Visit to the county fire and mine-rescue brigade: hand-over

They want a tracked firefighting robot of the scouting kind. It goes into smoke ahead of the crew, measures gas, sends pictures back by radio and carries no water cannon. They have lost sight of people in tunnels and won't send anyone in blind again. We would build 60 a year.

**Getting there.** It rides in their equipment van: at most 1.7 m long, 1.0 m wide, 1.4 m high when stowed, and 750 kg.

**Driving.** At least 1 m/s on the flat. It climbs and descends 30 degree ramps, holds on them with the power off, gets over a 150 mm kerb, and keeps 120 mm of clearance over rubble. Three hours per charge from a 48 V supply, charged in place.

**Looking and sniffing.** It samples gas at several heights, the highest at least 1.35 m above the ground. The sensor head must take another 5 kg of instruments. A separate driving camera turns 150 degrees to either side and looks up 50 degrees.

**Rough handling.** A recovery rope may pull 4,600 N on one towing point. The head may take a 300 N push from a beam or hose. Electrics are to be IP65, as they hose the machine down afterwards.

**Safety.** One stop button must halt every drive without relying on software. At 1% methane the machine must stop being a source of sparks, yet go on reporting gas. Certified explosion protection isn't asked for.

**Upkeep.** Brigade mechanics must reach the battery and motor electronics with hand tools, without lifting off anything that carries the sensor head.

Our works is a steel fabrication and machining shop. It has no foundry and no injection press, and a small team assembles each machine from start to finish.

---

**What the ramp and the van ask for**

I take 600 kg as the design mass. Thick plate has a way of adding up, so I size the drives for 670 kg, or 6.57 kN. With 8% rolling resistance, a 30 degree ramp asks 6.57 × (0.50 + 0.07) = 3.74 kN, half of it on each track. Turning on the spot on concrete is the other hard case. With friction of 0.7 and 0.92 m of track on the ground, it takes about 1.4 kN a side.

The height limits pull against each other. The gas inlet must reach 1.35 m, and a head with cameras stands about 150 mm above its inlet. A fixed mast would therefore be 1.5 m tall, and the van allows 1.4 m. The head has to rise.

**Layout**

A narrow sealed hull, 450 mm wide and 1,390 mm long, lies between two rubber tracks. The drives and the tower are at the rear, the electronics in the middle, and the 55 kg battery low in the front, where it works against the weight behind. Each track is a bought endless belt, 150 mm wide with 50 links of 66 mm.

The obvious drive is motor and gearbox in line with each sprocket. Motor, brake and encoder alone are 165 + 48 + 24 = 237 mm long, and the hull is 434 mm wide inside. Even at the full 1.0 m of width the bay would be 544 mm, which leaves 35 mm for each gearbox. So the motors lie along the hull and turn the corner in helical-bevel reducers.

**Torque at the sprocket**

The belt's cords run at a radius of 126 mm. The ramp then needs 236 N m a side and the turn about 180 N m, or 213 with rolling resistance. A 2.5 kW motor of 8 N m, 14 at peak, through 30:1 gives 225 N m rated and 395 at peak after losses. The peak covers both. But the turn is only 5% inside the rating, on a guessed friction, and a long ramp at 670 kg is 5% over it. How long motors and drivers bear that must be worked out from their makers' heating data before release. If it is too short, the reducers need a higher ratio, which the speed allows. At 3,000 rpm the sprocket makes 100 rpm and the robot 1.3 m/s. The spring-applied brake holds 23 × 30 = 690 N m against the 207 that the ramp puts on it.

The reducer shouldn't carry the track's pull. A separate shaft of 42CrMo4 runs in two taper roller bearings, in a C45 housing spigoted into the hull wall. At peak torque the sprocket sees about 4.7 kN, 70 mm outside the bearing, which bends the 45 mm journal to roughly 40 MPa. The twelve-tooth sprocket is laser-cut from 450 HB wear plate. A mild steel disc joins it to the hub, so a worn sprocket comes off without disturbing bearings. Six M8 screws on a 136 mm circle hold 6 × 17 kN × 0.15 × 68 mm = 1,040 N m by friction, and dowels back them up.

**Keeping the tracks on**

Rigid wheels are simpler, but one stone would lift the machine onto two or three of them. I use six sprung arms a side, each with a pair of road wheels that straddle the track's horns. The arms are laser-cut S355 plates welded to turned bosses and bored afterwards, so welding can't spoil the bearing seats. The middle springs have 70 N/mm. The rear ones have 150, because a climb throws the weight there.

The front arm is a special case. When the track pulls backward, it runs tight round that arm and would lift it, and the slack would appear elsewhere. A 190 N/mm spring, shortened by 13 mm at rest, holds the arm on its droop stop with 2.5 kN.

The arms, dampers, carrier rollers and tensioner of one side are held between two side plates and hang on five outriggers. These are machined in line on the welded hull. The idler sits on a slider, pushed by an M12 adjuster and then clamped by two M12 screws.

**A hull that can be hosed**

The hull is a folded 6 mm belly, 8 mm sides and a 12 mm top frame, all S355 and welded. One long lid would put the battery, drivers and motors under a single joint, so I give each bay its own 8 mm lid on a 2 mm NBR gasket. The 2 mm painted cover above keeps off dirt and knocks but doesn't seal. Thirteen sealed sockets in the middle lid take the leads to tower, covers and cameras. The heavy power cables pass low through the bulkheads and most control cables high.

**Tower and head**

One lifting stage is enough, so I don't need a telescope. An aluminium box mast, 60 × 80 × 3 mm, slides in two acetal guides with a self-locking 24 V actuator inside it. I allow 15 kg for mast, head and added instruments: 150 N against the actuator's 500 N. With the head up, a 300 N push acts 558 mm above the upper guide. That gives 167 N m and about 11 MPa in the mast. The guides' 0.8 mm of play lets the head's top move about 3 mm each way.

**Driving camera**

It pans on a worm motor through a 2:1 gear pair and tilts on a second worm motor, so both axes hold without power. The tilting part weighs about 2.5 kg and hangs some 50 mm ahead of its axis: 1.2 N m, against 3.5 available. Two loose turns of cable take up the pan.

**Stop button and gas**

The stop button's contacts lie in series with the coils of the main contactor, both brakes and the relay that feeds lift, pan and tilt. No processor can override them. At 1% methane the detector trips the battery. Detector and data radio live on their own intrinsically safe supply and keep reporting.

**Making and assembling it**

At 60 a year, laser, press brake, welding, lathe and mill cover nearly everything, even 1,440 road wheels turned from bar. Only the tyres need a mould. The hull is welded, machined and painted first. Reducers go in from above and output shafts from the side, then each running gear as one unit, without its outer wheels. The track slides on sideways with its sprocket, and the outer wheels go on after it. Trays, battery, lids, tower and covers follow.

For service, four screws free the front cover. It slides forward with the camera on it and bares the lids of battery and drivers. The rear cover and the tower each come off by four more.

**Check against the brief**

- Length 1,520 mm, or 10 more with a stretched track, width 890 mm over the tracks, stowed height 1,248 mm over the hood's screw heads: met.
- Mass: estimated at 600 kg, perhaps 670. Under 750 either way; to be weighed.
- Speed 1.3 m/s: met.
- Clearance: 135 mm standing level, met. With the rear arms on their bump stops the tail sits at least 20 mm lower, so there it is missed. The rear dampers need a shorter bump stroke, worked out for the belly's rear edge; the tail will ride harder.
- 30 degree ramp: peak torque and brake are enough, but how long the motors can keep climbing is still to be worked out; wet grip is to be tested. Climbing, I expect the front wheels to lift some 18 mm off the ramp. Descending, the track's slack side keeps only about 260 N by my estimate. Both are to be tested. A slack track can jump the sprocket's teeth and lose its brake, so the tracks must be set tighter: how much is to be worked out for a sudden stop and tried on the ramp. The front arms must then be held down harder, but their springs already fill the room between damper and next arm. Unless stronger ones can be made to fit, rigid struts must replace the front dampers.
- 150 mm kerb: it meets the track where the belt rises at 55 degrees. To be tested.
- Three hours: 4.8 kWh allows 1.6 kW on average, and level driving at full speed takes about 0.9. Much turning will eat into this; to be tested.
- Charging: in place, through a socket in the nose. Met.
- Gas inlet 1.10 to 1.50 m high: met. Mast and lift carry 5 kg of added instruments, but the head has no fixing holes for them yet, so that target is missed. The mast cap needs tapped holes for them, reached through the head tray and clear of the cable glands. Only 108 × 170 × 135 mm is free between gas detector and cameras, and cables cross it, so whether 5 kg of instruments fits there is still to be checked.
- Camera 170 degrees each way: met. The tilt stops allow 60 degrees up, but there the sleeve on the camera's cable comes within 2 mm of the deck plate, so the cable's bend is to be tested, at 50 degrees too. It looks down only 12 degrees before it nears its yoke, so the ground close to the nose is poorly seen. A taller yoke wouldn't cure that: the cover hides the ground for some 1.7 m ahead of the tracks, or 2.1 m with the camera tilted fully down, and a casualty may lie there. The nose needs a fixed wide-angle camera, and the video radio a fourth channel.
- Towing: the eye sees 4,600 / (26 × 15) = 12 MPa. The 6 mm end wall behind it is the weaker part; to be tested.
- Head push: the mast bears it with the head raised; the tower and the lid that it stands on are to be tested.
- IP65 for hull and camera case: to be tested. The other units outside are bought as IP65 or better, except the two antennas, whose makers must be asked for a rating.
- Stop button: met on the level, as its contacts cut all five drives and close both brakes. Down a ramp a slack track could still lose its brake, so for ramps this target stays open until the tracks are set tighter and the front arms held down harder. Methane: the circuit provides for it, to be tested. The robot then stands where it is until the gas clears and the operator resets the battery.
- Access for the mechanics: met, though the upper tray must be lifted out to reach the motor drivers.

Tracks, tyres and seals are rubber, so this machine scouts near a fire and must not stand in one.

The model below has none of the changes asked for above yet, and all of them hold up its release.

design.py (build123d, millimetres) builds the pieces and their assembly, and ends with product, the parts list, where each made piece names the folder of its shop programs. Its other words: bodies: what moves as one, the first standing still; joins: how the copies of a body hold; joints: a tree, each at 0 in the pose drawn; stops: copies that meet at the end of a range; loops: pins that close a linkage; couples: gears, screws, belts and cables; rolls: how it runs on the floor; springs: their two ends; cables: drawn only; order: each copy with the way it comes from, and how far; show: about six seconds of the product at work; along: threaded on before the wire is fixed; yearly: how many are made in a year; spec: the ratings, loads, sizes and flows of such a product; drives: what moves each axis; tools: tool points with their payload. Part 1 of 5:

FILE: design.py
"""Tracked firefighting and reconnaissance robot. Nose toward +x;"out" sizes run from the middle toward either track."""

import math

from build123d import *


SIDES = {"right": -1, "left": 1}
PITCH = {3: 0.5, 4: 0.7, 5: 0.8, 6: 1, 8: 1.25, 10: 1.5, 12: 1.75, 16: 2}  # ISO 261 coarse threads
CLEAR = {3: 3.4, 4: 4.5, 5: 5.5, 6: 6.6, 8: 9, 10: 11, 12: 13}  # clearance holes
CLINCH = {4: (5.4, 7.9, 2), 5: (6.4, 8.7, 2), 6: (8.7, 11, 4)}  # self-clinching nuts: hole, body, height
SEALING = {6: (6.7, 11, 1), 10: (10.7, 16, 1.5)}  # sealing washers: bore, outside, thickness
CLOSE = {6: 6.4, 10: 10.5}  # close clearance holes, under sealing washers
WASHER = {6: (6.4, 12, 1.6), 12: (13, 24, 2.5)}  # ISO 7089: bore, outside, thickness
WIDE_WASHER = {6: (6.4, 18, 1.6), 8: (8.4, 23, 4)}  # ISO 7093 and DIN 6340
LEAD = 0.5  # lead-in chamfer
FIT, PLATED_FIT = 0.04, 0.08  # running clearance, off the shaft, bare and before plating
TIGHT, TAPER_TIGHT = 0.012, 0.03  # interference of ball bearings (k5), and of taper bearings and bushes
WELD_GAP, THROUGH = 0.3, 1500
DRILL_POINT = 0.18  # height of a 140 degree point, in diameters

# Track
TRACK_OUT, TRACK_WIDTH, TRACK_LINKS = 370, 150, 50
BELT, LUG, LUG_ROOT, LUG_TOP, LUG_IN, LUG_SHOULDER = 20, 15, 46, 28, 15, 20
HORN, HORN_ROOT, HORN_TOP, HORN_IN, HORN_OUT = 15, 30, 14, 15, 30
CORE_IN, CORE_OUT, TOOTH_WAY = 8, 42, 26  # the steel core between two sprocket holes

# Wheels
WHEEL_D, ROLLER_D, IDLER_D, TYRE = 130, 92, 166, 4
WHEEL_Z = BELT + LUG + WHEEL_D / 2
WHEEL_XS = (-456, -270, -100, 70, 240)
FRONT_WHEEL, APPROACH, IDLER = (465, WHEEL_Z), (575, 162), (635, 311)
CARRIERS = ((-180, 388), (255, 388))
WHEEL_IN, WHEEL_OUT, WHEEL_WEB = 34, 70, 62  # faces, from the middle of the track
WHEEL_RIM, RIM_EDGE, WHEEL_NOSE, NUT_POCKET, NUT_SEAT = 5, 1, 32, 36, 41
WHEEL_WINDOW, IDLER_WINDOW = (45, 15, 20), (56, 28, 20)  # mean radius, width, angle
CAP_D, CAP_CIRCLE, SMALL_CAP_D, SMALL_CAP_CIRCLE, CAP_T, CAP_THREAD = 72, 58, 64, 48, 4, 10
AXLE_END, AXLE_COLLAR, AXLE_HALF, AXLE_PLAIN = 16, 28, 61.5, 38  # the wheel's reamed bore sits on the plain part of the end
AXLE_SOCKET = (8, 8, 8.2, 10)  # for an ISO 2936 key that holds the axle against its nuts: flats, depth; pilot, its depth
BOSS_D, ROLLER_BOSS_D, BOSS_HALF, BOSS_SHOULDER = 58, 50, 30, 3  # the rollers' bosses clear the horns by 6
WHEEL_BEARING, ROLLER_BEARING, PAN_BEARING = (20, 47, 14), (20, 42, 12), (25, 47, 12)  # 6204, 6004 and 6005
BEARING_OUT, BEARING_FLOAT = 22, 0.2  # the outer rings slide in H7 seats and stand this far off their shoulders
SEAL_LAND, SEAL_WIDTH, SEAL_LEAD = 30, 7, 1.5  # a DIN 3760 lip seal outside each wheel bearing, on a hardened and ground ring

# Suspension
ARM_BACK, ARM_DROP, ARM_T, ARM_GAP = 138, 145, 6, 40
ARM_EYE, ARM_NECK, ARM_PIN_R, ARM_SLOT = 27, 22, 16, (50, 34, 12)  # slot: from the pivot, length, width
PIVOT_Z = WHEEL_Z + ARM_DROP
FRONT_PIVOT = (540, 236)
ARM_PIN, FRONT_ARM_PIN = (-72, -58), (-66, -44)  # the damper's lower pin, from the pivot
REAR_ARM_TIE, FRONT_ARM_TIE = (-34, -36), (-18, -50)  # a second bolt through the end stations' arms
DAMPER_LEANS = (28, 21, 21, 21, 21, 36)
DAMPER_LENGTH, STROKE, REAR_STROKE = 118, (11, 18), (6, 13)  # droop and bump; the short one keeps the rear boss off the sprocket
FRONT_STROKE = (0, 9)  # the front arm stands preloaded on its droop stop, so a track that pulls backward can't lift it and go slack
DAMPER_EYE, DAMPER_PIN, DAMPER_SEAT, DAMPER_DISH, DAMPER_TUBE, DAMPER_ROD = 24, 16, 17, 37, 22, 10
EYE_BUSH = (DAMPER_PIN, 18, 17, DAMPER_EYE, 1)  # bore, outside, length, flange, flange thickness
COIL = (36, 6, 7, 96)  # outside, wire, coils, free length; 70 N/mm: the robot stands level with 800 N in each track
REAR_COIL = (37, 7, 6, 91)  # 150 N/mm, for the weight that a climb throws on the rear wheels; downhill it takes up the track's slack side
FRONT_COIL = (38, 7.5, 6, 97)  # 190 N/mm and 2.5 kN of preload
SPRING_WIRE, WIRE_MPA = "EN 10270-2 FDSiCr", {6: 1780, 7: 1740, 7.5: 1710}  # least strength by wire; the springs are ground flat, shot-peened and preset
SPRING_FITTED = DAMPER_LENGTH - 2 * DAMPER_SEAT
NIPPLE, NIPPLE_WAY, FRONT_NIPPLE_WAY = (6, 5.5, 9, 8), -90, -20  # DIN 71412 B: thread, its length, hexagon, its height; where it points from the pivot
PLATE_GAP, INNER_T, OUTER_T = 80, 12, 8
PLATE_IN, PLATE_OUT = TRACK_OUT - PLATE_GAP / 2, TRACK_OUT + PLATE_GAP / 2
PLATE_REAR, PLATE_TOP, PLATE_STEP, PLATE_CREST, PLATE_NOSE, PLATE_LOBE, PLATE_FRONT_LOBE = -474, 338, 300, 387, 522, 28, 22
SLEEVE_D, SLEEVE_BORE, PIN_BORE, PIVOT_BOSS_D, END_PLAY, SIDE_PLAY = 25, 12.5, 10.5, 42, 0.4, 1  # play between turned faces, and beside plate
PIVOT_WASHER = (13, 30, 6)  # DIN 7349: bore, outside, thickness
SLEEVE_SEAT = 2  # sleeves and damper pins stand in counterbores of the inner plate
BUSH = (25, 32, 20, 39, 3.5)  # bore, outside, length, flange, flange thickness
OUTRIGGERS = ((-410, 317), (-121, 318), (130, 318), (370, 366), (484, 366))
OUTRIGGER_D, OUTRIGGER_PILOT, OUTRIGGER_THREAD = 45, 20, 32
SPIGOT_D, SPIGOT_LENGTH, SPIGOT_PLAY = 18, 8, 0.2  # the running gear hangs on the outriggers' spigots
SPACERS = ((-352, 288), (343, 278), (458, 284), (495, 287))
FOOT, FOOT_Z, FOOT_BOLTS, FOOT_THREAD, LEG = (66, 25), 325, 40, 20, (44, 20)  # carrier bracket

# Tensioner
SLIDE_Z, SLIDE_HEIGHT, SLIDE_T, SLIDE_TAIL, SLIDE_SLOT = 326, 50, 20, 375, 20
SLIDE_GUIDES, COLLAR_D = (415, 500), 40  # at each an M12 screw, at 85 N m, clamps the slider between two steel collars with 40 kN
CLAMP_HOLE, CLAMP_PLAY = 22, 0.3  # the outer collar's neck slides in the outer plate, so that the whole of that force reaches the slider
SLIDE_BACK, SLIDE_FORWARD = 20, 10
SLIDE_RANGE = (-SLIDE_BACK, 5)  # a new track ends the travel at 5, and the rest of the slots takes up its stretch
SPANNER_WINDOW = (328, 384, 298, 350, 10)  # in the outer plate, over the adjuster's head and its jam nut
ABUTMENT_X, ABUTMENT, ABUTMENT_HOLE = 313, (25, 40), 16  # the adjuster floats in the hole, so the guides alone carry the idler
ADJUSTER, ADJUSTER_HEX, ADJUSTER_HEAD, ADJUSTER_THREAD, JAM_NUT = 12, 19, 16, 59, (18, 6)  # ISO 4035
E_CLIP = (9, 18.5, 1.1)  # DIN 6799

# Drive
SPROCKET = (-616, 227)
SPROCKET_TEETH, SPROCKET_ROOT, SPROCKET_TIP, SPROCKET_GULLET, SPROCKET_T = 12, 116, 135, 27, 20
SPROCKET_HOLE, SPROCKET_HOLE_R, RING_CIRCLE, HUB_CIRCLE = 26, 89, 136, 96
DISC_D, DISC_T, HUB_FLANGE, HUB_D, HUB_PILOT, HUB_IN = 156, 15, 116, 72, 56, 323
DISC_BOSS, DISC_RIM_T = 118, 12  # the disc's middle stands proud of its rim
WASHER_D, WASHER_T, END_THREAD = 50, 6, 27
DOWEL, DOWEL_OUT, DOWEL_HOLE = (6, 20), 7, 6.2  # two from the hub and two from the sprocket stand in blind holes of the disc and back up the screws' friction
TAPER_BEARING = (45, 85, 20.75, 19, 16)  # 30209: bore, outside, width, inner and outer ring
SEAL = (55, 85, 8)
HOUSING_D, HOUSING_FLANGE, HOUSING_FLANGE_T, HOUSING_PILOT, HOUSING_CIRCLE, HOUSING_END = 104, 160, 14, 100, 132, 321
HOUSING_IN = 218  # the pilot ends short of the wall's inner face, so the screws clamp the wall
HOUSING_RING, RING_GROOVE = (148, 2.5), (3.2, 1.9)  # O-ring: bore, cord; groove: width, depth
HOUSING_SHOULDER, BEARING_SEATS = 77, (260, 279)
SHAFT_IN, SHAFT_STUB, SHAFT_SEAT, SHAFT_NUT = 150, 35, 40, (45, 65, 10)  # KM9 nut
HUB_KEY, STUB_KEY = (12, 8, 50, 5), (10, 8, 50, 5)  # DIN 6885: width, height, length, depth in the shaft
REDUCER_R, REDUCER_IN, REDUCER_NOSE, RATIO = 74, 40, 115, 30
MOTOR_OUT, MOTOR_SQUARE, MOTOR_SPIGOT, MOTOR_CIRCLE, MOTOR_LENGTH, MOTOR_SHAFT = 112, 130, 110, 145, 165, 20
BRAKE_D, BRAKE_LENGTH, BRAKE_CIRCLE, ENCODER = 128, 48, 112, (58, 24, 46)

# Hull
HULL_OUT, HULL_REAR, HULL_NOSE, HULL_TOP, BELLY_Z = 225, -710, 680, 415, 135
HULL_LINE = ((HULL_REAR, HULL_TOP), (HULL_REAR, 185), (-660, BELLY_Z), (575, BELLY_Z), (HULL_NOSE, 270), (HULL_NOSE, HULL_TOP))
WALL_T, BELLY_T, BELLY_BEND, FRAME_T, LID_T = 8, 6, 14, 12, 8
GASKET_T, GASKET_SEAT = 2, 1.7  # free, and squeezed by 15%
BLIND_BOSS = (18, 24, 16)  # welded all round, it keeps an M8 screw outside the sealed hull: diameter, length, thread
HULL_IN, FLOOR_Z = HULL_OUT - WALL_T, BELLY_Z + BELLY_T
LID_Z = HULL_TOP + FRAME_T + GASKET_SEAT
LID_TOP = LID_Z + LID_T
BULKHEADS = (-187, 93)
BAYS = {"Drive": (HULL_REAR, BULKHEADS[0], 4), "Control": (*BULKHEADS, 3), "Battery": (BULKHEADS[1], HULL_NOSE, 5)}  # from, to, screws a side
LID_INSET, LID_SCREW_INSET, BAY_INSET, LID_SCREW_OUT, BAY_OUT = 2, 17, 32, 203, 187
GROMMETS, GROMMET = ((-105, 262), (105, 262), (-105, 372), (105, 372)), (40, 32, 48)  # y, z; hole, bore, rim
RAIL, RAIL_BOLTS, TRAY_RAILS, BATTERY_RAILS = (30, 20, 390), 174, (-105, 11), (205, 535)
RAIL_TOP = FLOOR_Z + RAIL[1]
TOW_OUT, TOW_Z, TOW_REACH, TOW_R, TOW_HOLE, TOW_T = 130, 300, 28, 26, 26, 15
BUMPER_Z, BUMPER_SCREWS = (360, 419), ((-170, 398), (-100, 398), (100, 398), (170, 398), (-75, 376), (75, 376))
ISOLATOR_AT, ISOLATOR, ISOLATOR_STUDS = (-70, 345), (50, 72, 40), (10, 32, 2)  # thread, flange, depth; studs: thread, spacing, count
NOSE_SOCKETS, NOSE_THREAD = {"Charging socket": (10, 345), "Release socket": (75, 375)}, 25
VENT_AT, VENT = (160, 375), (32, 46, 18)  # thread, cap, height
ISOLATOR_RING, FITTING_RING, FITTING_CORD, FITTING_GROOVE = 56, 36, 2, (2.6, 1.5)  # O-rings under the flanges of isolator, sockets and vent
LEADS = {-1: ("rear rangers", "tail lamps", "head cameras", "alarm", "nose rangers", "headlamps", "pan motor"), 1: ("whip", "stop", "panel antenna", "gas detector", "lift", "deck camera")}
LID_SOCKETS = {lead: (-143 + 32 * k, s * 98) for s, leads in LEADS.items() for k, lead in enumerate(leads)}  # within a hand's reach of the top well
LID_SOCKET, LID_PLUG = (20, 18, 14), (22, 58)  # mounting thread, coupling thread, bore and height; across, high
SERVICE_OPENING, SERVICE_RIM, SERVICE_T = (176, 116), 20, 6  # over the controller board, and over the fuses

# Electrics
BATTERY_X, BATTERY = 370, (400, 320, 200)
TRAY_X, TRAY, TRAY_T, TRAY_POSTS, TRAY_POST_H = -47, (208, 368), 8, (188, 348), 130
LOWER_TRAY_TOP = RAIL_TOP + TRAY_T
UPPER_TRAY_TOP = LOWER_TRAY_TOP + TRAY_POST_H + TRAY_T
EAR, EAR_T, SOCKET_H = 12, 3, 10
UNITS = {"Motor driver": (150, 104, 45), "Contactor": (56, 56, 55), "Return bar": (84, 30, 25), "Main fuse": (110, 44, 30), "Auxiliary fuse": (60, 28, 24), "24 V converter": (64, 56, 24),
         "12 V converter": (64, 56, 24), "12 V distributor": (64, 56, 24), "Data radio": (56, 44, 20), "Video radio": (56, 44, 20), "Safety barrier": (64, 56, 24), "Standby supply": (150, 48, 75),
         "Alarm": (240, 130, 26)}
STUDS, STUD_H = {"Contactor": (8, 32, 2), "Return bar": (8, 22, 4), "Main fuse": (8, 51, 2), "Auxiliary fuse": (5, 30, 2)}, 16  # thread, spacing, count; the fuses are MEGA and MIDI
LOWER_UNITS = (("Motor driver", TRAY_X, -105), ("Motor driver", TRAY_X, 105), ("Contactor", -97, 0), ("Return bar", 0, 0))
UPPER_UNITS = (("24 V converter", -99, 90), ("12 V converter", 3, 90), ("Safety barrier", -95, -90), ("12 V distributor", 3, -90), ("Data radio", -92, 146), ("Video radio", -2, 146),
               ("Standby supply", TRAY_X, -145))
FUSE_XS, BATTERY_TOP = {"Main fuse": 505, "Auxiliary fuse": 550}, RAIL_TOP + BATTERY[2]  # across the battery's top, under the hatch
EYES, EYE_BOLT, EYE_COLLAR_H = ((BATTERY_X, -120), (BATTERY_X, 120)), (8, 13, 20, 36), 6  # DIN 580: thread, its length, collar and bore, ring
BOARD, BOARD_HOLES, BOARD_POST = (100, 160, 1.6), (88, 148), 10  # it lies lengthwise in the middle of the upper tray
BOARD_PLUGS = {"supply": (36, 52), "stop": (36, 26), "coils": (36, -2), "release": (36, -23), "motors": (36, -42), "bus": (-38, 48), "lamps": (-38, -42), "sensors": (-38, 4), "feedback": (0, -68)}

# Cover
SKIN, SKIN_BEND = 2, 2
COVER_REAR, COVER_NOSE, COVER_OUT, SKIRT_OUT = -716, 730, 241, 231
CREASE_Z, CREASE_HEIGHT, CREASE_FALL = 533, 40, 3.5  # at x = 0; degrees
DECK_Z = 660
DECK_LINE = ((COVER_REAR, 606), (-80, DECK_Z), (306, DECK_Z), (358, 615), (COVER_NOSE, 576))
SKIRT_REAR_Z, SKIRT_NOTCH, SKIRT_NOSE_Z = 421, (678, 405), 426
HUMP_OUT, HUMP_Z, HUMP_KNEE, HUMP_TOE, HUMP_SCREW = 98, 678, -526, -452, (-538, 636)
INSET_LOW, INSET_ARCH = 537, (80, 561)
RANGER_OUT, REAR_RANGER_Z, NOSE_RANGER_Z, RANGER_D, RANGER_THREAD = 33, 620, 525, 62, 32
LAMP_OUT, TAIL_LAMP_Z, HEADLAMP_Z, LAMP = 152, 564, 530, (100, 40, 7)
LAMP_SPIGOT, LAMP_STUDS, LAMP_STUD = 20, ((-35, 0), (35, 0)), 11
BRACKET, REAR_BRACKET, BRACKET_H, BRACKET_T, BRACKET_BEND = (96, 60), (64, 30), 53, 4, 8  # reach of the foot's screw, width
BRACKET_TOE, BRACKET_FOOT_HOLE = 14, 14  # each bracket slides 3 every way on its lid, to meet the welded cover
BRACKET_SCREW_Z, BRACKET_HOLE = 475, 8
REAR_BRACKET_OUT, NOSE_BRACKET_OUT, BEAM_X, BEAM, BEAM_Z = 75, 60, -90, (12, 25), 644
SEAM, COVER_SLIDE = 1, 560  # the cover parts at the tower, along its corners: deck, sides and nose slide off forward, rear deck, hump and rear panel rearward
DECK_FLANGE, DECK_SCREW_OUT, DECK_SCREW_Z = 32, 180, 612  # the rear deck is screwed to the tower's web
GUSSET_OUT, GUSSET_LOW, GUSSET_TIP, GUSSET_WIDTH = SKIRT_OUT - SKIN - SEAM, 495, -445, 30
HOOK, HOOK_T, HOOK_SLOT, HOOK_ZS = (25, 8), 3, 3.5, (503, 525)  # each side's tail hooks over a gusset: half length, reach
TOP_PLATE, TOP_PLATE_OUT, TOP_PLATE_T, TOP_WELL = (-178, 282), 202, 3, (-150, 254, 172)
TOP_SCREW_OUT, TOP_SCREW_XS = 190, (-166, -52, 79, 270)
TOP_SCREWS = [(x, k * TOP_SCREW_OUT / 2) for x in TOP_SCREW_XS for k in (range(-2, 3) if x in TOP_SCREW_XS[::3] else (-2, 2))]
TOP_CLIP_SCREW = (TOP_SCREW_XS[1], 0)
HATCH_X, HATCH, HATCH_T, HATCH_SCREWS, HATCH_POST = 532, (296, 380, 13), 2, (256, 340), 12
STOP_AT, WHIP_AT, COAX_AT, WHIP_HEIGHT = (-640, 170), (-546, 150), (-545, -10), 212

# Tower
TOWER_WEB, TOWER_FLANGE, TOWER_OUT, TOWER_T, TOWER_TOP = -412, -215, 218, 3, 1075
TOWER_FOOT_REAR, TOWER_FOOT_OUT, TOWER_FOOT_T, TOWER_BOLTS = -445, 222, 6, ((-429, -150), (-429, 150), (-240, -150), (-240, 150))
TOWER_BASE, TOWER_GAP = LID_TOP + TOWER_FOOT_T, 3.5  # the deck and the rear box's lower rim stand this far off the tower
TOWER_CLEAR = TOWER_WEB - TOWER_GAP
TOWER_WINDOWS = ((530, 130), (900, 290))  # middle and height
SHELF_T, LOWER_SHELF_Z = 6, 950
SHROUD_FRONT, SHROUD_REAR, SHROUD_FACET, SHROUD_PEAK, SHROUD_REAR_Z = -190, -402, 14, (-311, 1099), 1093
SHELL_GAP = 2  # a side, between tower, shroud and rear box; packing strips are pushed in under the screws once a shell is on
SHROUD_OUT = TOWER_OUT + SHELL_GAP + SKIN
BOX_OUT = SHROUD_OUT + SHELL_GAP + SKIN
TOWER_SCREW_X, TOWER_SCREW_ZS = -391, (801, 904, 1007)
CHEVRONS, CHEVRON_AT, CHEVRON_STEP, CHEVRON = 7, (-302, 1068), (11.5, -2.4), (8, 11, 4)  # reach, half height, width
BOX_REAR, BOX_FRONT, BOX_Z, BOX_SLOT = -458, -372, (713, 1086), 28
PANEL_ANTENNA, PANEL_Z, PANEL_SCREWS, PANEL_SCREW_Z = (34, 166, 232), 1066, (100, 70), 1015
POD_FRONT, POD_OUT, POD_Z, POD_SCREW_X, POD_SCREW_INSET, POD_ANGLE = -150, 207, (848, 1070), -175, 13, 30
ALARM_LENS = (200, 44, 28)  # width, height, above the middle
MAST_X, MAST, MAST_WALL, MAST_CORNER, MAST_Z, MAST_PLAY, LIFT = -245, (60, 80), 3, 4, (528, 1099), 0.8, 400
GUIDE, GUIDE_OUT, GUIDE_T, GUIDE_SCREWS = (-360, -198), 90, 15, ((-345, -72), (-345, 72), (-215, -72), (-215, 72))
CLIP_AT, CLIP = (50, 760), (7, 1.5, 12, 12)  # a pair holds the head cables' loops: y, z; cable, wall, width, reach of its screw
LOW_CLIP_AT, ALARM_CLIP_AT = (160, 686), (-190, 686)  # a second pair, and one for the alarm's lead; their screws show behind the tower
MAST_CAP, MAST_CAP_T, MAST_CAP_SCREWS, MAST_CABLE_Y = (98, 124), 8, (78, 104), 28
LIFT_PIN_Z, LIFT_LENGTH, LIFT_D, LIFT_ROD, LIFT_EYE, LIFT_LUG = 468, 590, 38, 20, 20, (44, 6)

# Head
HEAD_REAR, HEAD_FRONT, HEAD_OUT, HEAD_Z = -339, -106, 87, MAST_Z[1] + MAST_CAP_T
HOOD_OUT, HOOD_TOP, HOOD_FACET, HOOD_TIP, HOOD_LIP_Z, HOOD_KEEL, HOOD_REAR_Z = 90, 1246, 23, -88, 1208, (-184, 1129), 1163
HOOD_SCREW_OUT, HOOD_SCREW_Z, HEAD_FLANGE = 55, 1190, 24
EYE_OUT, EYE_Z, EYE_D, GLASS = 38, 1155, 42, (50, 3)
HEAD_CAMERA, HEAD_CAMERA_X, GAS_UNIT, GAS_X, GAS_INLET = (56, 52, 76), -158, (40, 150, 90), -314, 20

# Deck camera
PAN_X, TILT_AT, TILT_RANGE = 135, (97, 740), (-12, 60)  # the tilt ends where the case nears its yoke
PAN_Z = DECK_Z + TOP_PLATE_T
TABLE_D, TABLE_LOW, TABLE_TOP, TABLE_BORE, TABLE_FUNNEL, TABLE_CIRCLE = 100, 670, 678, 15, 9, 64
PAN_FLANGE, PAN_TOP, PAN_BODY, PAN_LOW, PAN_CIRCLE, PAN_POST = 132, TABLE_LOW - 1, 60, 622, 116, 55
PAN_GASKET_T, PAN_FOOT = 1.5, PAN_Z + 1.2  # the gasket is squeezed by 20%
PAN_SEAL, POTTING = (30, PAN_BEARING[1], 7), 20  # a lip seal over the bearings; resin round the cable in the table's bore
STOP_PIN, STOP_PIN_R, PAN_SENSOR_ANGLE = (5, 12), 29, -25  # a pin under the gear meets one in the motor plate, and passes the home sensor before it
STOP_PIN_HOLE = 4.98  # reamed H7, so that the m6 pins are 0.012 to 0.032 tight
PAN_RANGE = 180 - 2 * math.degrees(math.asin(STOP_PIN[0] / 2 / STOP_PIN_R))
SENSOR, SENSOR_GAP = (8, 30), 1  # IEC 60947-5-2 barrel, M8 x 1
MODULE, GEAR_TEETH, PINION_TEETH, GEAR_FACE, BACKLASH = 1.5, 48, 24, 8, 0.1
GEAR_HUB, PINION_HUB, MOTOR_PLATE_T, WORM_BOSS_HOLE = (42, 10), (20, 7), 5, 14
PINION_X = PAN_X - MODULE * (GEAR_TEETH + PINION_TEETH) / 2
MOTOR_PLATE_TOP = DECK_Z - PAN_POST
GEAR_Z = MOTOR_PLATE_TOP + 0.5 + PINION_HUB[1]
WORM_BOX, WORM_END, WORM_CAN, WORM_SHAFT, WORM_HOLES = (58, 40, 33), 18, (31.5, 60), (8, 7, 15, 10), ((-35, -15), (-35, 15), (13, -15), (13, 15))
BROACH_PILOT = 6  # for the D-shaped bores on the worm motors' shafts
CHEEK_SLIT, CHEEK_HINGE, CHEEK_SCREW, CHEEK_NOTCH, CHEEK_THREAD = 2, 4, (9.5, 8), 5, 22  # the drive cheek's clamp; its screw's seat and its notch from the tilt axis
TILT_SEAL, TABLE_FLAT = (8, 14, 4), 11.5
YOKE, YOKE_OUT, YOKE_T, YOKE_SCREWS, YOKE_RAIL_Z, YOKE_EAR_R, CABLE_SLOT = (78, 210), 55, 8, (87, 99, 189, 201), 711, 19, 16
CASE, CASE_OUT, CASE_Z, CASE_WALL, CASE_FLOOR, CASE_CORNER = (52, 236), 52, (715, 785), 6, 4, 16
CASE_CORD, CASE_GROOVE = 2, (2.5, 1.5)  # the lid seats on the case, and squeezes the cord by 25%
CASE_LID_T, CASE_LID_LIP, CASE_SCREW_INSET, BACK_T = 12, 2, 5, 2
TILT_STOP, TILT_STOP_ARMS, TILT_SENSOR_AT = 6, (50, 20), (68, 728)  # two screw heads meet the drive cheek, so far ahead of and below the axis; the sensor sees it from 30 degrees on
STRAP_XS, STRAP_W, STRAP_TOP, STRAP_SCREW_ZS = (TILT_AT[0], 190), 36, 803, (777, 757)
CASE_GLANDS, GLAND_ROOM = [(s * 30, z) for z in (746, 772) for s in (1, -1)], 19  # the first takes the cable, beside its own loop, and the third is the breather
SCREW_RING, SCREW_RING_SEAT = (4, 1), (6.1, 2.9)  # each countersunk head squeezes an O-ring by 20%: bore, cord; its seat's diameter and depth
BREATHER, CABLE_BOOT = (12, 15, 16), (11, 20)  # thread, flats, height; across, long
BLOCK, BLOCK_AT, WINDOW = (100, 48, 54), (165, -17, 748), (34, 40, 2)  # camera block and its window


# Sketches and places
UP, DOWN = (Align.CENTER, Align.CENTER, Align.MIN), (Align.CENTER, Align.CENTER, Align.MAX)


def along(point, length, angle):
    return (point[0] + length * math.cos(math.radians(angle)), point[1] + length * math.sin(math.radians(angle)))


def heading(a, b):
    return math.degrees(math.atan2(b[1] - a[1], b[0] - a[0]))


def circle_of(diameter, count, start=0):
    return [along((0, 0), diameter / 2, start + 360 * k / count) for k in range(count)]


def corners_of(length, width, middle=(0, 0)):
    return [(middle[0] + i * length / 2, middle[1] + j * width / 2) for i in (-1, 1) for j in (-1, 1)]


def at(point, z=(0, 0, 1), x=None):
    return Location(Plane(point, x or ((0, 1, 0) if abs(z[0]) > 0.9 else (1, 0, 0)), z))


def nearest(sketch, point):
    return sketch.vertices().sort_by_distance((*point[:2], 0))[0]


def outline(*corners, plane=Plane.XY):
    """A polygon; a third number rounds that corner."""
    with BuildSketch(plane) as shape:
        Polygon(*[c[:2] for c in corners], align=None)
        for corner in corners:
            if len(corner) > 2:
                fillet(nearest(shape, corner), corner[2])
    return shape.sketch


def oblong(x0, x1, y0, y1, radius=None, plane=Plane.XY):
    return outline(*[(x, y, radius) if radius else (x, y) for x, y in ((x0, y0), (x1, y0), (x1, y1), (x0, y1))], plane=plane)


def turned(*corners):
    """Half section about Z from (diameter, z) corners; a third number chamfers that corner."""
    with BuildSketch(Plane.XZ) as shape:
        Polygon(*[(c[0] / 2, c[1]) for c in corners], align=None)
        for corner in corners:
            if len(corner) > 2 and corner[2]:
                chamfer(nearest(shape, (corner[0] / 2, corner[1])), corner[2])
    return shape.sketch


def ring(bore, outside, low, high, edge=LEAD):
    return turned((bore, low, edge), (outside, low, edge), (outside, high, edge), (bore, high, edge))


def folded(plane, thickness, radius, *line):
    """Section of a folded sheet that lies to the left of the line."""
    ways = [heading(a, b) for a, b in zip(line, line[1:])]
    near, far = [], []
    for point, before, after in zip(line, ways[:1] + ways, ways + ways[-1:]):
        turn = (after - before + 180) % 360 - 180
        radii = ((radius + thickness,), (radius,)) if turn > 0 else ((radius,), (radius + thickness,)) if turn else ((), ())
        near.append((*point, *radii[0]))
        far.append((*along(point, thickness / math.cos(math.radians(turn / 2)), before + turn / 2 + 90), *radii[1]))
    return outline(*near, *far[::-1], plane=plane)


def core_drill(size):
    return {8: 6.8, 12: 10.2}.get(size, size - PITCH[size])


def tapped(size, depth):
    """A blind tapped hole toward -z, drilled three pitches deeper."""
    core, floor = core_drill(size), depth + 3 * PITCH[size]
    with BuildPart() as hole:
        revolve(turned((0, 0), (size, 0), (size, -depth), (core, -depth), (core, -floor), (0, -floor - 0.3 * core)), Axis.Z)
    return hole.part


def pierce(diameter, points, plane=Plane.XY):
    """Through holes square to the plane, in the part being built."""
    with Locations(*[plane.location * Pos(*point) for point in points]):
        Hole(diameter / 2, THROUGH)


def drill(diameter, depth, *places):
    """Holes of a given depth along -z of each place, in the part being built."""
    with Locations(*places):
        Cylinder(diameter / 2, depth, align=DOWN, mode=Mode.SUBTRACT)


def tap(size, depth, *places):
    hole = tapped(size, depth)
    with Locations(*places):
        add(hole, mode=Mode.SUBTRACT)


def drilled(diameter, depth):
    """A blind hole toward -z that ends in the drill's point."""
    with BuildPart() as hole:
        revolve(turned((0, 0), (diameter, 0), (diameter, -depth), (0, -depth - 0.3 * diameter)), Axis.Z)
    return hole.part


def deck_height(x):
    a, b = next(pair for pair in zip(DECK_LINE, DECK_LINE[1:]) if x <= pair[1][0])
    return a[1] + (x - a[0]) * math.tan(math.radians(heading(a, b)))


def on_deck(x, y):
    a, b = next(pair for pair in zip(DECK_LINE, DECK_LINE[1:]) if x <= pair[1][0])
    return Pos(x, y, deck_height(x)) * Rot(0, -heading(a, b), 0)


def crease_height(x):
    return CREASE_Z - x * math.tan(math.radians(CREASE_FALL))


def lid_screws(bay):
    start, end, count = BAYS[bay]
    start, end = start + LID_SCREW_INSET, end - LID_SCREW_INSET
    sides = [(start + (end - start) * k / (count - 1), s * LID_SCREW_OUT) for k in range(count) for s in (-1, 1)]
    return sides + [(x, k * LID_SCREW_OUT / 2) for x in (start, end) for k in (-1, 0, 1)]


def ear_holes(unit, x=0, y=0):
    return [(x + s * (UNITS[unit][0] + EAR) / 2, y) for s in (-1, 1)]


def moved(points, by):
    return [(x + by[0], y + by[1]) for x, y in points]


def studs_of(studs):
    _, spacing, count = studs
    return [(spacing * (k - (count - 1) / 2), 0) for k in range(count)]


# Suspension stations: pivot, wheel, lower and upper damper pin
PIVOTS = [(x + ARM_BACK, PIVOT_Z) for x in WHEEL_XS] + [FRONT_PIVOT]
WHEELS = [(x, WHEEL_Z) for x in WHEEL_XS] + [FRONT_WHEEL]
LOWER_PINS = moved(PIVOTS[:-1], ARM_PIN) + moved([FRONT_PIVOT], FRONT_ARM_PIN)
UPPER_PINS = [along(pin, DAMPER_LENGTH, 90 + lean) for pin, lean in zip(LOWER_PINS, DAMPER_LEANS)]
CARRIER_BOLTS = [(x + s * FOOT_BOLTS / 2, FOOT_Z) for x, _ in CARRIERS for s in (-1, 1)]
GUIDE_PINS = [(x, SLIDE_Z) for x in SLIDE_GUIDES]
SLEEVE_BOLTS, BLOCK_BOLTS = PIVOTS + list(SPACERS), CARRIER_BOLTS + [(ABUTMENT_X, SLIDE_Z)]
TRACK_WHEELS = [(SPROCKET, SPROCKET_ROOT), (WHEELS[0], WHEEL_D / 2), (FRONT_WHEEL, WHEEL_D / 2), (APPROACH, ROLLER_D / 2), (IDLER, IDLER_D / 2),
                *[(carrier, ROLLER_D / 2) for carrier in CARRIERS[::-1]]]


def track_runs():
    """The way that each straight run faces, and the length of the track's cords."""
    pairs = list(zip(TRACK_WHEELS, TRACK_WHEELS[1:] + TRACK_WHEELS[:1]))
    faces = [heading(a, b) - math.degrees(math.acos((r - q) / math.dist(a, b))) for (a, r), (b, q) in pairs]
    runs = [(a, r, faces[k - 1], (faces[k] - faces[k - 1]) % 360, math.sqrt(math.dist(a, b) ** 2 - (r - q) ** 2)) for k, ((a, r), (b, q)) in enumerate(pairs)]
    return runs, sum(math.radians(wrap) * (r + BELT / 2) + straight for _, r, _, wrap, straight in runs)


def on_track(links):
    """The place on the track's inner face so many links along; its y points outward."""
    runs, length = track_runs()
    rest = links % TRACK_LINKS * length / TRACK_LINKS
    for centre, radius, start, wrap, straight in runs:
        arc = math.radians(wrap) * (radius + BELT / 2)
        if rest <= arc + straight:
            face = start + wrap * min(rest / arc, 1)
            return Pos(*along(along(centre, radius, face), max(rest - arc, 0), face + 90)) * Rot(0, 0, face - 90)
        rest -= arc + straight


SPROCKET_PHASE = track_runs()[0][0][2] % (360 / SPROCKET_TEETH)


# Hull
def make_hull_side():
    with BuildPart() as side:
        extrude(outline(HULL_LINE[0], *[(*corner, BELLY_BEND + BELLY_T) for corner in HULL_LINE[1:-1]], HULL_LINE[-1]), WALL_T)
        pierce(HOUSING_PILOT + WELD_GAP, [SPROCKET])
        pierce(CLEAR[10], moved(circle_of(HOUSING_CIRCLE, 6), SPROCKET))
        pierce(OUTRIGGER_PILOT + WELD_GAP, OUTRIGGERS)
    return side.part


def make_belly():
    with BuildPart() as belly:
        extrude(folded(Plane.XZ, BELLY_T, BELLY_BEND, *HULL_LINE), HULL_IN, both=True)
        drill(CLEAR[8], BELLY_T, *[at((HULL_REAR, y, z), (-1, 0, 0)) for y, z in BUMPER_SCREWS])
        for diameter, points in ((NOSE_THREAD, NOSE_SOCKETS.values()), (ISOLATOR[0] + 0.3, [ISOLATOR_AT]), (VENT[0] + 0.3, [VENT_AT])):
            drill(diameter, BELLY_T, *[at((HULL_NOSE, y, z), (1, 0, 0)) for y, z in points])
    return belly.part


def make_bulkhead():
    with BuildPart() as bulkhead:
        extrude(oblong(-HULL_IN, HULL_IN, FLOOR_Z, HULL_TOP), BELLY_T)
        pierce(GROMMET[0], GROMMETS)
    return bulkhead.part


def bay_opening(bay):
    return oblong(BAYS[bay][0] + BAY_INSET, BAYS[bay][1] - BAY_INSET, -BAY_OUT, BAY_OUT, 10)


def lid_outline(bay):
    return oblong(BAYS[bay][0] + LID_INSET, BAYS[bay][1] - LID_INSET, LID_INSET - HULL_OUT, HULL_OUT - LID_INSET, 8)


def make_top_frame():
    with BuildPart() as frame:
        extrude(oblong(HULL_REAR, HULL_NOSE, -HULL_OUT, HULL_OUT), FRAME_T)
        for bay in BAYS:
            extrude(bay_opening(bay), FRAME_T, mode=Mode.SUBTRACT)
            pierce(10, lid_screws(bay))
    return frame.part


def cut_plate(shape, thickness, hole, screws, opening=None):
    with BuildPart() as plate:
        extrude(shape, thickness)
        if opening:
            extrude(opening, thickness, mode=Mode.SUBTRACT)
        pierce(hole, screws)
    return plate.part


def gasket(bay):
    return cut_plate(lid_outline(bay), GASKET_T, CLEAR[10], lid_screws(bay), bay_opening(bay))


def make_drive_gasket():
    return gasket("Drive")


def make_control_gasket():
    return gasket("Control")


def make_battery_gasket():
    return gasket("Battery")


# The cover's six screws, by the lid that carries their brackets: place on the cover's inner face, and the way out
COVER_SEATS = {"Drive": [at((COVER_REAR, s * REAR_BRACKET_OUT, BRACKET_SCREW_Z), (-1, 0, 0)) for s in SIDES.values()],
               "Control": [at((BEAM_X, s * (SKIRT_OUT - SKIN), BRACKET_SCREW_Z), (0, s, 0)) for s in SIDES.values()],
               "Battery": [at((COVER_NOSE, s * NOSE_BRACKET_OUT, BRACKET_SCREW_Z), (1, 0, 0)) for s in SIDES.values()]}
SERVICE_AT = {"Control": Pos(TRAY_X, 0), "Battery": Pos(HATCH_X, 0) * Rot(0, 0, 90)}
SERVICE_SCREWS = [(i * (SERVICE_OPENING[0] + SERVICE_RIM) / 2, j * (SERVICE_OPENING[1] + SERVICE_RIM) / 2) for i in (-1, 0, 1) for j in (-1, 0, 1) if i or j]


def seen_from_above(places):
    return [tuple(place.position)[:2] for place in places]


def boss_screws(bay):
    """Those of the cover's brackets, and then those of the tower."""
    reach = (REAR_BRACKET if bay == "Drive" else BRACKET)[0]
    return seen_from_above(seat * Pos(0, 0, -reach) for seat in COVER_SEATS[bay]) + (list(TOWER_BOLTS) if bay == "Drive" else [])


def service_outline(rim):
    x, y = SERVICE_OPENING[0] / 2 + rim, SERVICE_OPENING[1] / 2 + rim
    return oblong(-x, x, -y, y, 8)


def lid(bay, sockets=()):
    with BuildPart() as plate:
        extrude(lid_outline(bay), LID_T)
        pierce(CLOSE[10], lid_screws(bay))
        pierce(CLEAR[8], boss_screws(bay))
        if bay in SERVICE_AT:
            extrude(SERVICE_AT[bay] * service_outline(0), LID_T, mode=Mode.SUBTRACT)
            pierce(6, SERVICE_SCREWS, Plane(SERVICE_AT[bay]))
        if sockets:
            pierce(LID_SOCKET[0], sockets)
    return plate.part


def make_drive_lid():
    return lid("Drive")


def make_control_lid():
    return lid("Control", LID_SOCKETS.values())


def make_battery_lid():
    return lid("Battery")


def make_service_lid():
    return cut_plate(service_outline(SERVICE_RIM), SERVICE_T, CLOSE[6], SERVICE_SCREWS)


def make_service_gasket():
    return cut_plate(service_outline(SERVICE_RIM), GASKET_T, CLEAR[6], SERVICE_SCREWS, service_outline(0))


def make_blind_boss():
    diameter, length, thread = BLIND_BOSS
    with BuildPart() as boss:
        revolve(turned((0, -length), (diameter, -length, 1), (diameter, 0, LEAD), (0, 0)), Axis.Z)
        tap(8, thread, Pos())
    return boss.part


OUTRIGGER_LENGTH = PLATE_IN - INNER_T - HULL_OUT


def make_outrigger():
    """Its outer end is machined on the welded hull, in line with the others."""
    length, spigot, tip = OUTRIGGER_LENGTH, SPIGOT_D - SPIGOT_PLAY, OUTRIGGER_LENGTH + SPIGOT_LENGTH
    with BuildPart() as post:
        revolve(turned((0, 1 - WALL_T), (OUTRIGGER_PILOT, 1 - WALL_T, 1), (OUTRIGGER_PILOT, 0), (OUTRIGGER_D, 0, LEAD), (OUTRIGGER_D, length, 1), (spigot, length), (spigot, tip, 1), (0, tip)), Axis.Z)
        tap(12, OUTRIGGER_THREAD, Pos(0, 0, tip))
    return post.part


def make_rail():
    with BuildPart() as rail:
        extrude(oblong(-RAIL[0] / 2, RAIL[0] / 2, -RAIL[2] / 2, RAIL[2] / 2), RAIL[1])
        pierce(8, [(0, -RAIL_BOLTS), (0, RAIL_BOLTS)])
    return rail.part


def make_tow_lug():
    with BuildPart() as lug:
        with BuildSketch():
            Polygon((0, -TOW_R), (TOW_REACH, -TOW_R), (TOW_REACH, TOW_R), (0, TOW_R), align=None)
            with Locations((TOW_REACH, 0)):
                Circle(TOW_R)
                Circle(TOW_HOLE / 2, mode=Mode.SUBTRACT)
        extrude(amount=TOW_T)
    return lug.part


def make_bumper_plate():
    with BuildPart() as plate:
        extrude(oblong(-HULL_OUT, HULL_OUT, *BUMPER_Z, 3), HULL_REAR - COVER_REAR)
        pierce(CLEAR[8], BUMPER_SCREWS)
    return plate.part


def cover_bracket(reach, width):
    with BuildPart() as bracket:
        extrude(folded(Plane.XZ, BRACKET_T, BRACKET_BEND, (-reach - BRACKET_TOE, 0), (0, 0), (0, BRACKET_H)), width / 2, both=True)
        pierce(CLINCH[6][0], [(0, BRACKET_SCREW_Z - LID_TOP)], Plane.YZ)
        pierce(BRACKET_FOOT_HOLE, [(-reach, 0)])
    return bracket.part


def make_cover_bracket():
    return cover_bracket(*BRACKET)


def make_cover_foot():
    return cover_bracket(*REAR_BRACKET)


BOARD_POSTS = corners_of(*BOARD_HOLES[::-1], (TRAY_X, 0))


def tray_outline():
    return oblong(TRAY_X - TRAY[0] / 2, TRAY_X + TRAY[0] / 2, -TRAY[1] / 2, TRAY[1] / 2, 8)


def make_lower_tray():
    with BuildPart() as tray:
        extrude(tray_outline(), TRAY_T)
        pierce(CLEAR[8], [(x, s * RAIL_BOLTS) for x in TRAY_RAILS for s in (-1, 1)])
        pierce(5, corners_of(*TRAY_POSTS, (TRAY_X, 0)) + [hole for unit in LOWER_UNITS for hole in ear_holes(*unit)])
    return tray.part


def make_upper_tray():
    with BuildPart() as tray:
        extrude(tray_outline(), TRAY_T)
        pierce(CLEAR[5], corners_of(*TRAY_POSTS, (TRAY_X, 0)))
        pierce(5, [hole for unit in UPPER_UNITS for hole in ear_holes(*unit)])
        pierce(3, BOARD_POSTS)
    return tray.part


def make_controller_board():
    with BuildPart() as board:
        extrude(oblong(-BOARD[0] / 2, BOARD[0] / 2, -BOARD[1] / 2, BOARD[1] / 2), BOARD[2])
        pierce(3.2, corners_of(*BOARD_HOLES))
    return board.part


# Drive; z is the distance out from the middle of the robot
DISC_IN = TRACK_OUT + SPROCKET_T / 2
DISC_OUT = DISC_IN + DISC_T
NUT_OUT = BEARING_SEATS[0] - TAPER_BEARING[2]
COLLAR_IN = BEARING_SEATS[1] + TAPER_BEARING[2]
SHAFT_END, SHAFT_STEP, JOURNAL_IN = DISC_OUT - 1, NUT_OUT - SHAFT_NUT[2] - 4, NUT_OUT + 5
JOURNAL, GROOVE_D = TAPER_BEARING[0] + TAPER_TIGHT, sum(HOUSING_RING)
HUB_KEY_AT, STUB_KEY_AT = (HUB_IN + DISC_OUT) / 2, (SHAFT_IN + HULL_IN) / 2
HUB_DOWELS, RING_DOWELS = circle_of(HUB_CIRCLE, 2, 67.5), circle_of(RING_CIRCLE, 2, 90)


def make_bearing_housing():
    bore, flange = TAPER_BEARING[1] - TAPER_TIGHT, HULL_OUT + HOUSING_FLANGE_T
    with BuildPart() as housing:
        revolve(turned((bore, HOUSING_IN, 1), (HOUSING_PILOT, HOUSING_IN, 1), (HOUSING_PILOT, HULL_OUT), (HOUSING_FLANGE, HULL_OUT, LEAD), (HOUSING_FLANGE, flange, 1),
                       (HOUSING_D, flange, 2), (HOUSING_D, HOUSING_END, 1), (bore, HOUSING_END, 1), (bore, BEARING_SEATS[1]), (HOUSING_SHOULDER, BEARING_SEATS[1]),
                       (HOUSING_SHOULDER, BEARING_SEATS[0]), (bore, BEARING_SEATS[0])), Axis.Z)
        revolve(ring(GROOVE_D - RING_GROOVE[0], GROOVE_D + RING_GROOVE[0], HULL_OUT - 1, HULL_OUT + RING_GROOVE[1], None), Axis.Z, mode=Mode.SUBTRACT)
        pierce(CLOSE[10], circle_of(HOUSING_CIRCLE, 6))
    return housing.part


def keyseat(key, diameter, z):
    with BuildSketch(Plane.YZ.offset(diameter / 2 - key[3])) as seat:
        with Locations((0, z)):
            SlotOverall(key[2], key[0], rotation=90)
    return seat.sketch


def make_output_shaft():
    stub, thread, seat, end, step = SHAFT_STUB - FIT, SHAFT_NUT[0], SHAFT_SEAT - FIT, SHAFT_END, SHAFT_STEP
    with BuildPart() as shaft:
        revolve(turned((0, SHAFT_IN), (stub, SHAFT_IN, 1), (stub, step), (thread, step, 1), (thread, JOURNAL_IN - 1), (JOURNAL, JOURNAL_IN), (JOURNAL, COLLAR_IN),
                       (SEAL[0], COLLAR_IN, LEAD), (SEAL[0], HUB_IN, 1.5), (seat, HUB_IN), (seat, end, 1), (0, end)), Axis.Z)
        extrude(keyseat(HUB_KEY, SHAFT_SEAT, HUB_KEY_AT), HUB_KEY[1], mode=Mode.SUBTRACT)
        extrude(keyseat(STUB_KEY, SHAFT_STUB, STUB_KEY_AT), STUB_KEY[1], mode=Mode.SUBTRACT)
        tap(12, END_THREAD, Pos(0, 0, end))
    return shaft.part


def keyway(key, diameter):
    return oblong(0, diameter / 2 + key[1] - key[3] + 0.3, -key[0] / 2, key[0] / 2)

def make_sprocket_hub():
    flange = DISC_IN - SPROCKET_T
    with BuildPart() as hub:
        revolve(turned((SHAFT_SEAT, HUB_IN, 1), (HUB_D, HUB_IN, 1), (HUB_D, flange, 2), (HUB_FLANGE - FIT, flange, 1), (HUB_FLANGE - FIT, DISC_IN, 1),
                       (HUB_PILOT - FIT, DISC_IN), (HUB_PILOT - FIT, DISC_OUT, 1), (SHAFT_SEAT, DISC_OUT, 1)), Axis.Z)
        extrude(keyway(HUB_KEY, SHAFT_SEAT), DISC_OUT, mode=Mode.SUBTRACT)
        pierce(10, circle_of(HUB_CIRCLE, 8))
        pierce(DOWEL[0], HUB_DOWELS)
    return hub.part


def make_sprocket_disc():
    seat = drilled(DOWEL_HOLE, DOWEL_OUT + 1)
    with BuildPart() as disc:
        Cylinder(DISC_D / 2, DISC_RIM_T, align=UP)
        Cylinder(DISC_BOSS / 2, DISC_T, align=UP)
        pierce(HUB_PILOT + WELD_GAP, [(0, 0)])
        pierce(CLEAR[10], circle_of(HUB_CIRCLE, 8))
        pierce(CLEAR[8], circle_of(RING_CIRCLE, 6))
        with Locations(*[Pos(*point) * Rot(180, 0, 0) for point in HUB_DOWELS + RING_DOWELS]):
            add(seat, mode=Mode.SUBTRACT)
    return disc.part


def make_sprocket():
    with BuildPart() as sprocket:
        with BuildSketch():
            Circle(SPROCKET_TIP)
            with PolarLocations(SPROCKET_ROOT + SPROCKET_GULLET, SPROCKET_TEETH, SPROCKET_PHASE):
                Circle(SPROCKET_GULLET, mode=Mode.SUBTRACT)
        extrude(amount=SPROCKET_T)
        pierce(HUB_FLANGE + WELD_GAP, [(0, 0)])
        pierce(SPROCKET_HOLE, circle_of(2 * SPROCKET_HOLE_R, 6, 30))
        pierce(8, circle_of(RING_CIRCLE, 6))
        pierce(DOWEL[0], RING_DOWELS)
    return sprocket.part


def make_hub_washer():
    with BuildPart() as washer:
        Cylinder(WASHER_D / 2, WASHER_T, align=UP)
        Hole(CLEAR[12] / 2)
    return washer.part


# Side plates and what lies between them
def side_plate_outline():
    low, knee = PIVOT_Z, PLATE_STEP + PLATE_CREST - PLATE_TOP
    with BuildSketch() as plate:
        add(outline((PLATE_REAR + 18, low, 25), (PLATE_NOSE, low), (PLATE_NOSE, PLATE_CREST, 15), (knee, PLATE_CREST, 20), (PLATE_STEP, PLATE_TOP, 20),
                    (PLATE_REAR + 18, PLATE_TOP, 25), (PLATE_REAR, (low + PLATE_TOP) / 2, 40)))
        with Locations(*PIVOTS[:-1]):
            Circle(PLATE_LOBE)
        with Locations(FRONT_PIVOT):
            Circle(PLATE_FRONT_LOBE)
            Rectangle(3 * PLATE_FRONT_LOBE, 2 * PLATE_FRONT_LOBE, rotation=-35, align=(Align.MAX, Align.CENTER))
    return plate.sketch


SLEEVE_SEATS = SLEEVE_BOLTS + GUIDE_PINS + UPPER_PINS + list(OUTRIGGERS)


def inner_plate(s):
    """Its outer face is counterbored: the upper one on the right side, the lower one on the left."""
    with BuildPart() as plate:
        extrude(side_plate_outline(), INNER_T)
        pierce(12, SLEEVE_BOLTS + GUIDE_PINS)
        pierce(10, UPPER_PINS)
        pierce(SPIGOT_D, OUTRIGGERS)
        pierce(CLEAR[10], BLOCK_BOLTS)
        drill(SLEEVE_D, SLEEVE_SEAT, *[at((x, y, INNER_T if s < 0 else 0), (0, 0, -s)) for x, y in SLEEVE_SEATS])
    return plate.part


def make_right_inner_plate():
    return inner_plate(-1)


def make_left_inner_plate():
    return inner_plate(1)


def make_outer_plate():
    with BuildPart() as plate:
        extrude(side_plate_outline(), OUTER_T)
        extrude(oblong(*SPANNER_WINDOW), OUTER_T, mode=Mode.SUBTRACT)
        pierce(CLEAR[12], SLEEVE_BOLTS + list(OUTRIGGERS))
        pierce(CLEAR[10], UPPER_PINS + BLOCK_BOLTS)
        pierce(CLAMP_HOLE, GUIDE_PINS)
    return plate.part


SLEEVE_FOOT = -PLATE_GAP / 2 - SLEEVE_SEAT


def make_sleeve():
    with BuildPart() as sleeve:
        revolve(ring(SLEEVE_BORE, SLEEVE_D - PLATED_FIT, SLEEVE_FOOT, PLATE_GAP / 2), Axis.Z)
    return sleeve.part


def make_damper_pin():
    foot, shank = SLEEVE_D - PLATED_FIT, DAMPER_PIN - PLATED_FIT
    with BuildPart() as pin:
        revolve(turned((PIN_BORE, SLEEVE_FOOT, LEAD), (foot, SLEEVE_FOOT, LEAD), (foot, -ARM_GAP / 2, LEAD), (shank, -ARM_GAP / 2), (shank, PLATE_GAP / 2, 0.3), (PIN_BORE, PLATE_GAP / 2, 0.3)), Axis.Z)
    return pin.part


def make_damper_spacer():
    with BuildPart() as spacer:
        revolve(ring(DAMPER_PIN + 0.3, DAMPER_EYE, ARM_GAP / 2, PLATE_GAP / 2), Axis.Z)
    return spacer.part


def make_damper_sleeve():
    with BuildPart() as sleeve:
        revolve(ring(PIN_BORE, DAMPER_PIN - PLATED_FIT, -ARM_GAP / 2, ARM_GAP / 2, 0.3), Axis.Z)
    return sleeve.part


def coil_spring(outside, wire, *_):
    with BuildPart() as spring:
        Cylinder(outside / 2, SPRING_FITTED, align=UP)
        Hole(outside / 2 - wire)
    return spring.part


def make_spring():
    return coil_spring(*COIL)


def make_rear_spring():
    return coil_spring(*REAR_COIL)


def make_front_spring():
    return coil_spring(*FRONT_COIL)


def limb(end):
    """One leg of an arm, from the pivot to a wheel boss."""
    way = heading((0, 0), end)
    return outline(along((0, 0), ARM_EYE - 2, way + 90), along((0, 0), ARM_EYE - 2, way - 90), along(end, ARM_NECK, way - 90), along(end, ARM_NECK, way + 90))


def arm_plate(ends, pin, slot=None, tie=None):
    """Two plates are welded to their bosses with the damper's sleeve between them; the bosses are bored afterwards."""
    with BuildPart() as plate:
        with BuildSketch():
            Circle(ARM_EYE)
            for end in ends:
                add(limb(end))
            with Locations(pin):
                Circle(ARM_PIN_R)
            if pin == FRONT_ARM_PIN:
                add(outline((0, 0), along(pin, ARM_PIN_R, 125), along(pin, ARM_PIN_R, 185), ends[0]))
            for end, boss in zip(ends, (BOSS_D, ROLLER_BOSS_D)):
                with Locations(end):
                    Circle(boss / 2 + 0.02, mode=Mode.SUBTRACT)
            if slot:
                way = heading((0, 0), ends[0])
                with Locations(along((0, 0), slot[0], way)):
                    SlotOverall(*slot[1:], rotation=way, mode=Mode.SUBTRACT)
        extrude(amount=ARM_T)
        pierce(PIVOT_BOSS_D + WELD_GAP, [(0, 0)])
        pierce(PIN_BORE, [pin, tie] if tie else [pin])
    return plate.part


def make_arm_plate():
    return arm_plate([(-ARM_BACK, -ARM_DROP)], ARM_PIN, slot=ARM_SLOT)


def make_rear_arm_plate():
    return arm_plate([(-ARM_BACK, -ARM_DROP)], ARM_PIN, tie=REAR_ARM_TIE)


def make_front_arm_plate():
    return arm_plate(moved([FRONT_WHEEL, APPROACH], (-FRONT_PIVOT[0], -FRONT_PIVOT[1])), FRONT_ARM_PIN, tie=FRONT_ARM_TIE)


PIVOT_BOSS_HALF = (PLATE_GAP - END_PLAY) / 2 - BUSH[4]


def make_pivot_boss():
    with BuildPart() as boss:
        revolve(ring(BUSH[1], PIVOT_BOSS_D, -PIVOT_BOSS_HALF, PIVOT_BOSS_HALF), Axis.Z)
        drill(NIPPLE[0], PIVOT_BOSS_D / 2, at((PIVOT_BOSS_D / 2, 0, 0), (1, 0, 0)))  # grease goes in between the bushes and flushes them outward
    return boss.part


def bearing_in(bearing):
    return BEARING_OUT - bearing[2]


def wheel_boss(outside, bearing):
    seat, shoulder, floor = bearing[1], bearing[1] - 2 * BOSS_SHOULDER, bearing_in(bearing) - BEARING_FLOAT
    with BuildPart() as boss:
        revolve(turned((seat, -BOSS_HALF, LEAD), (outside, -BOSS_HALF, LEAD), (outside, BOSS_HALF, LEAD), (seat, BOSS_HALF, LEAD), (seat, floor),
                       (shoulder, floor), (shoulder, -floor), (seat, -floor)), Axis.Z)
    return boss.part


def make_wheel_boss():
    return wheel_boss(BOSS_D, WHEEL_BEARING)


def make_roller_boss():
    return wheel_boss(ROLLER_BOSS_D, ROLLER_BEARING)


def live_axle(bearing):
    """Each nut, at 80 N m, clamps wheel, seal ring and inner ring against the collar with 25 kN."""
    seat, neck, end, collar = bearing[0] + TIGHT, bearing[0] - FIT, AXLE_END - FIT, bearing_in(bearing)
    flats, depth, pilot, floor = AXLE_SOCKET
    half = ((AXLE_COLLAR, collar, LEAD), (seat, collar), (seat, BEARING_OUT - LEAD), (neck, BEARING_OUT), (neck, BOSS_HALF - LEAD, LEAD), (end, BOSS_HALF - LEAD),
            (end, AXLE_HALF, 1.2), (pilot, AXLE_HALF), (pilot, AXLE_HALF - floor), (0, AXLE_HALF - floor - DRILL_POINT * pilot))
    with BuildPart() as axle:
        revolve(turned(*half, *[(d, -z, *edge) for d, z, *edge in half[::-1]]), Axis.Z)
        for s in (-1, 1):
            extrude(hexagon(flats, s * AXLE_HALF), -s * depth, mode=Mode.SUBTRACT)
    return axle.part


def make_axle():
    return live_axle(WHEEL_BEARING)


def make_roller_axle():
    return live_axle(ROLLER_BEARING)


def make_seal_ring():
    """Its long chamfer leads it into the seal, and keeps it off the bearing's shield."""
    bore = WHEEL_BEARING[0]
    with BuildPart() as land:
        revolve(turned((bore, BEARING_OUT, LEAD), (SEAL_LAND, BEARING_OUT, SEAL_LEAD), (SEAL_LAND, BOSS_HALF, LEAD), (bore, BOSS_HALF, LEAD)), Axis.Z)
    return land.part


def wheel_window(window):
    radius, width, angle = window
    with BuildSketch() as opening:
        SlotArc(Edge.make_circle(radius, start_angle=-angle / 2, end_angle=angle / 2), width)
    return opening.sketch


def wheel(diameter, screw_circle, window=None):
    bore, dish = AXLE_END, diameter - 2 * WHEEL_RIM
    with BuildPart() as disc:
        revolve(turned((bore, BOSS_HALF, LEAD), (WHEEL_NOSE, BOSS_HALF, LEAD), (WHEEL_NOSE, WHEEL_IN), (diameter, WHEEL_IN, RIM_EDGE), (diameter, WHEEL_OUT, RIM_EDGE),
                       (dish, WHEEL_OUT, 1), (dish, WHEEL_WEB), (NUT_POCKET, WHEEL_WEB, LEAD), (NUT_POCKET, NUT_SEAT), (bore, NUT_SEAT, LEAD)), Axis.Z)
        tap(5, CAP_THREAD, *[Pos(*point, WHEEL_WEB) for point in circle_of(screw_circle, 4, 45)])
        if window:
            opening = wheel_window(window)
            with BuildSketch():
                with PolarLocations(0, 4):
                    add(opening)
            extrude(amount=WHEEL_OUT, mode=Mode.SUBTRACT)
    return disc.part


def make_road_wheel():
    return wheel(WHEEL_D - 2 * TYRE, CAP_CIRCLE, WHEEL_WINDOW)


def make_roller_wheel():
    return wheel(ROLLER_D - 2 * TYRE, SMALL_CAP_CIRCLE)


def make_idler_wheel():
    blank = wheel(IDLER_D, CAP_CIRCLE, IDLER_WINDOW)
    with BuildPart() as idler:
        add(blank)
        pierce(core_drill(5), circle_of(CAP_CIRCLE, 4, 45))  # drilled through, to screw the wheel down on the mill
    return idler.part


def tyre(diameter):
    """Vulcanised on its wheel, and round the rim's two chamfers."""
    rim = diameter - 2 * TYRE
    lip = rim - 2 * RIM_EDGE
    with BuildPart() as band:
        revolve(turned((lip, WHEEL_IN), (diameter, WHEEL_IN, 1.5), (diameter, WHEEL_OUT, 1.5), (lip, WHEEL_OUT), (rim, WHEEL_OUT - RIM_EDGE), (rim, WHEEL_IN + RIM_EDGE)), Axis.Z)
    return band.part


def make_road_tyre():
    return tyre(WHEEL_D)


def make_roller_tyre():
    return tyre(ROLLER_D)


def cap(diameter, screw_circle):
    with BuildPart() as disc:
        Cylinder(diameter / 2, CAP_T, align=UP)
        pierce(CLEAR[5], circle_of(screw_circle, 4, 45))
    return disc.part


def make_wheel_cap():
    return cap(CAP_D, CAP_CIRCLE)


def make_roller_cap():
    return cap(SMALL_CAP_D, SMALL_CAP_CIRCLE)


def make_carrier_foot():
    with BuildPart() as foot:
        Box(*FOOT, PLATE_GAP)
        tap(10, FOOT_THREAD, *[at((i * FOOT_BOLTS / 2, 0, s * PLATE_GAP / 2), (0, 0, s)) for i in (-1, 1) for s in (-1, 1)])
    return foot.part
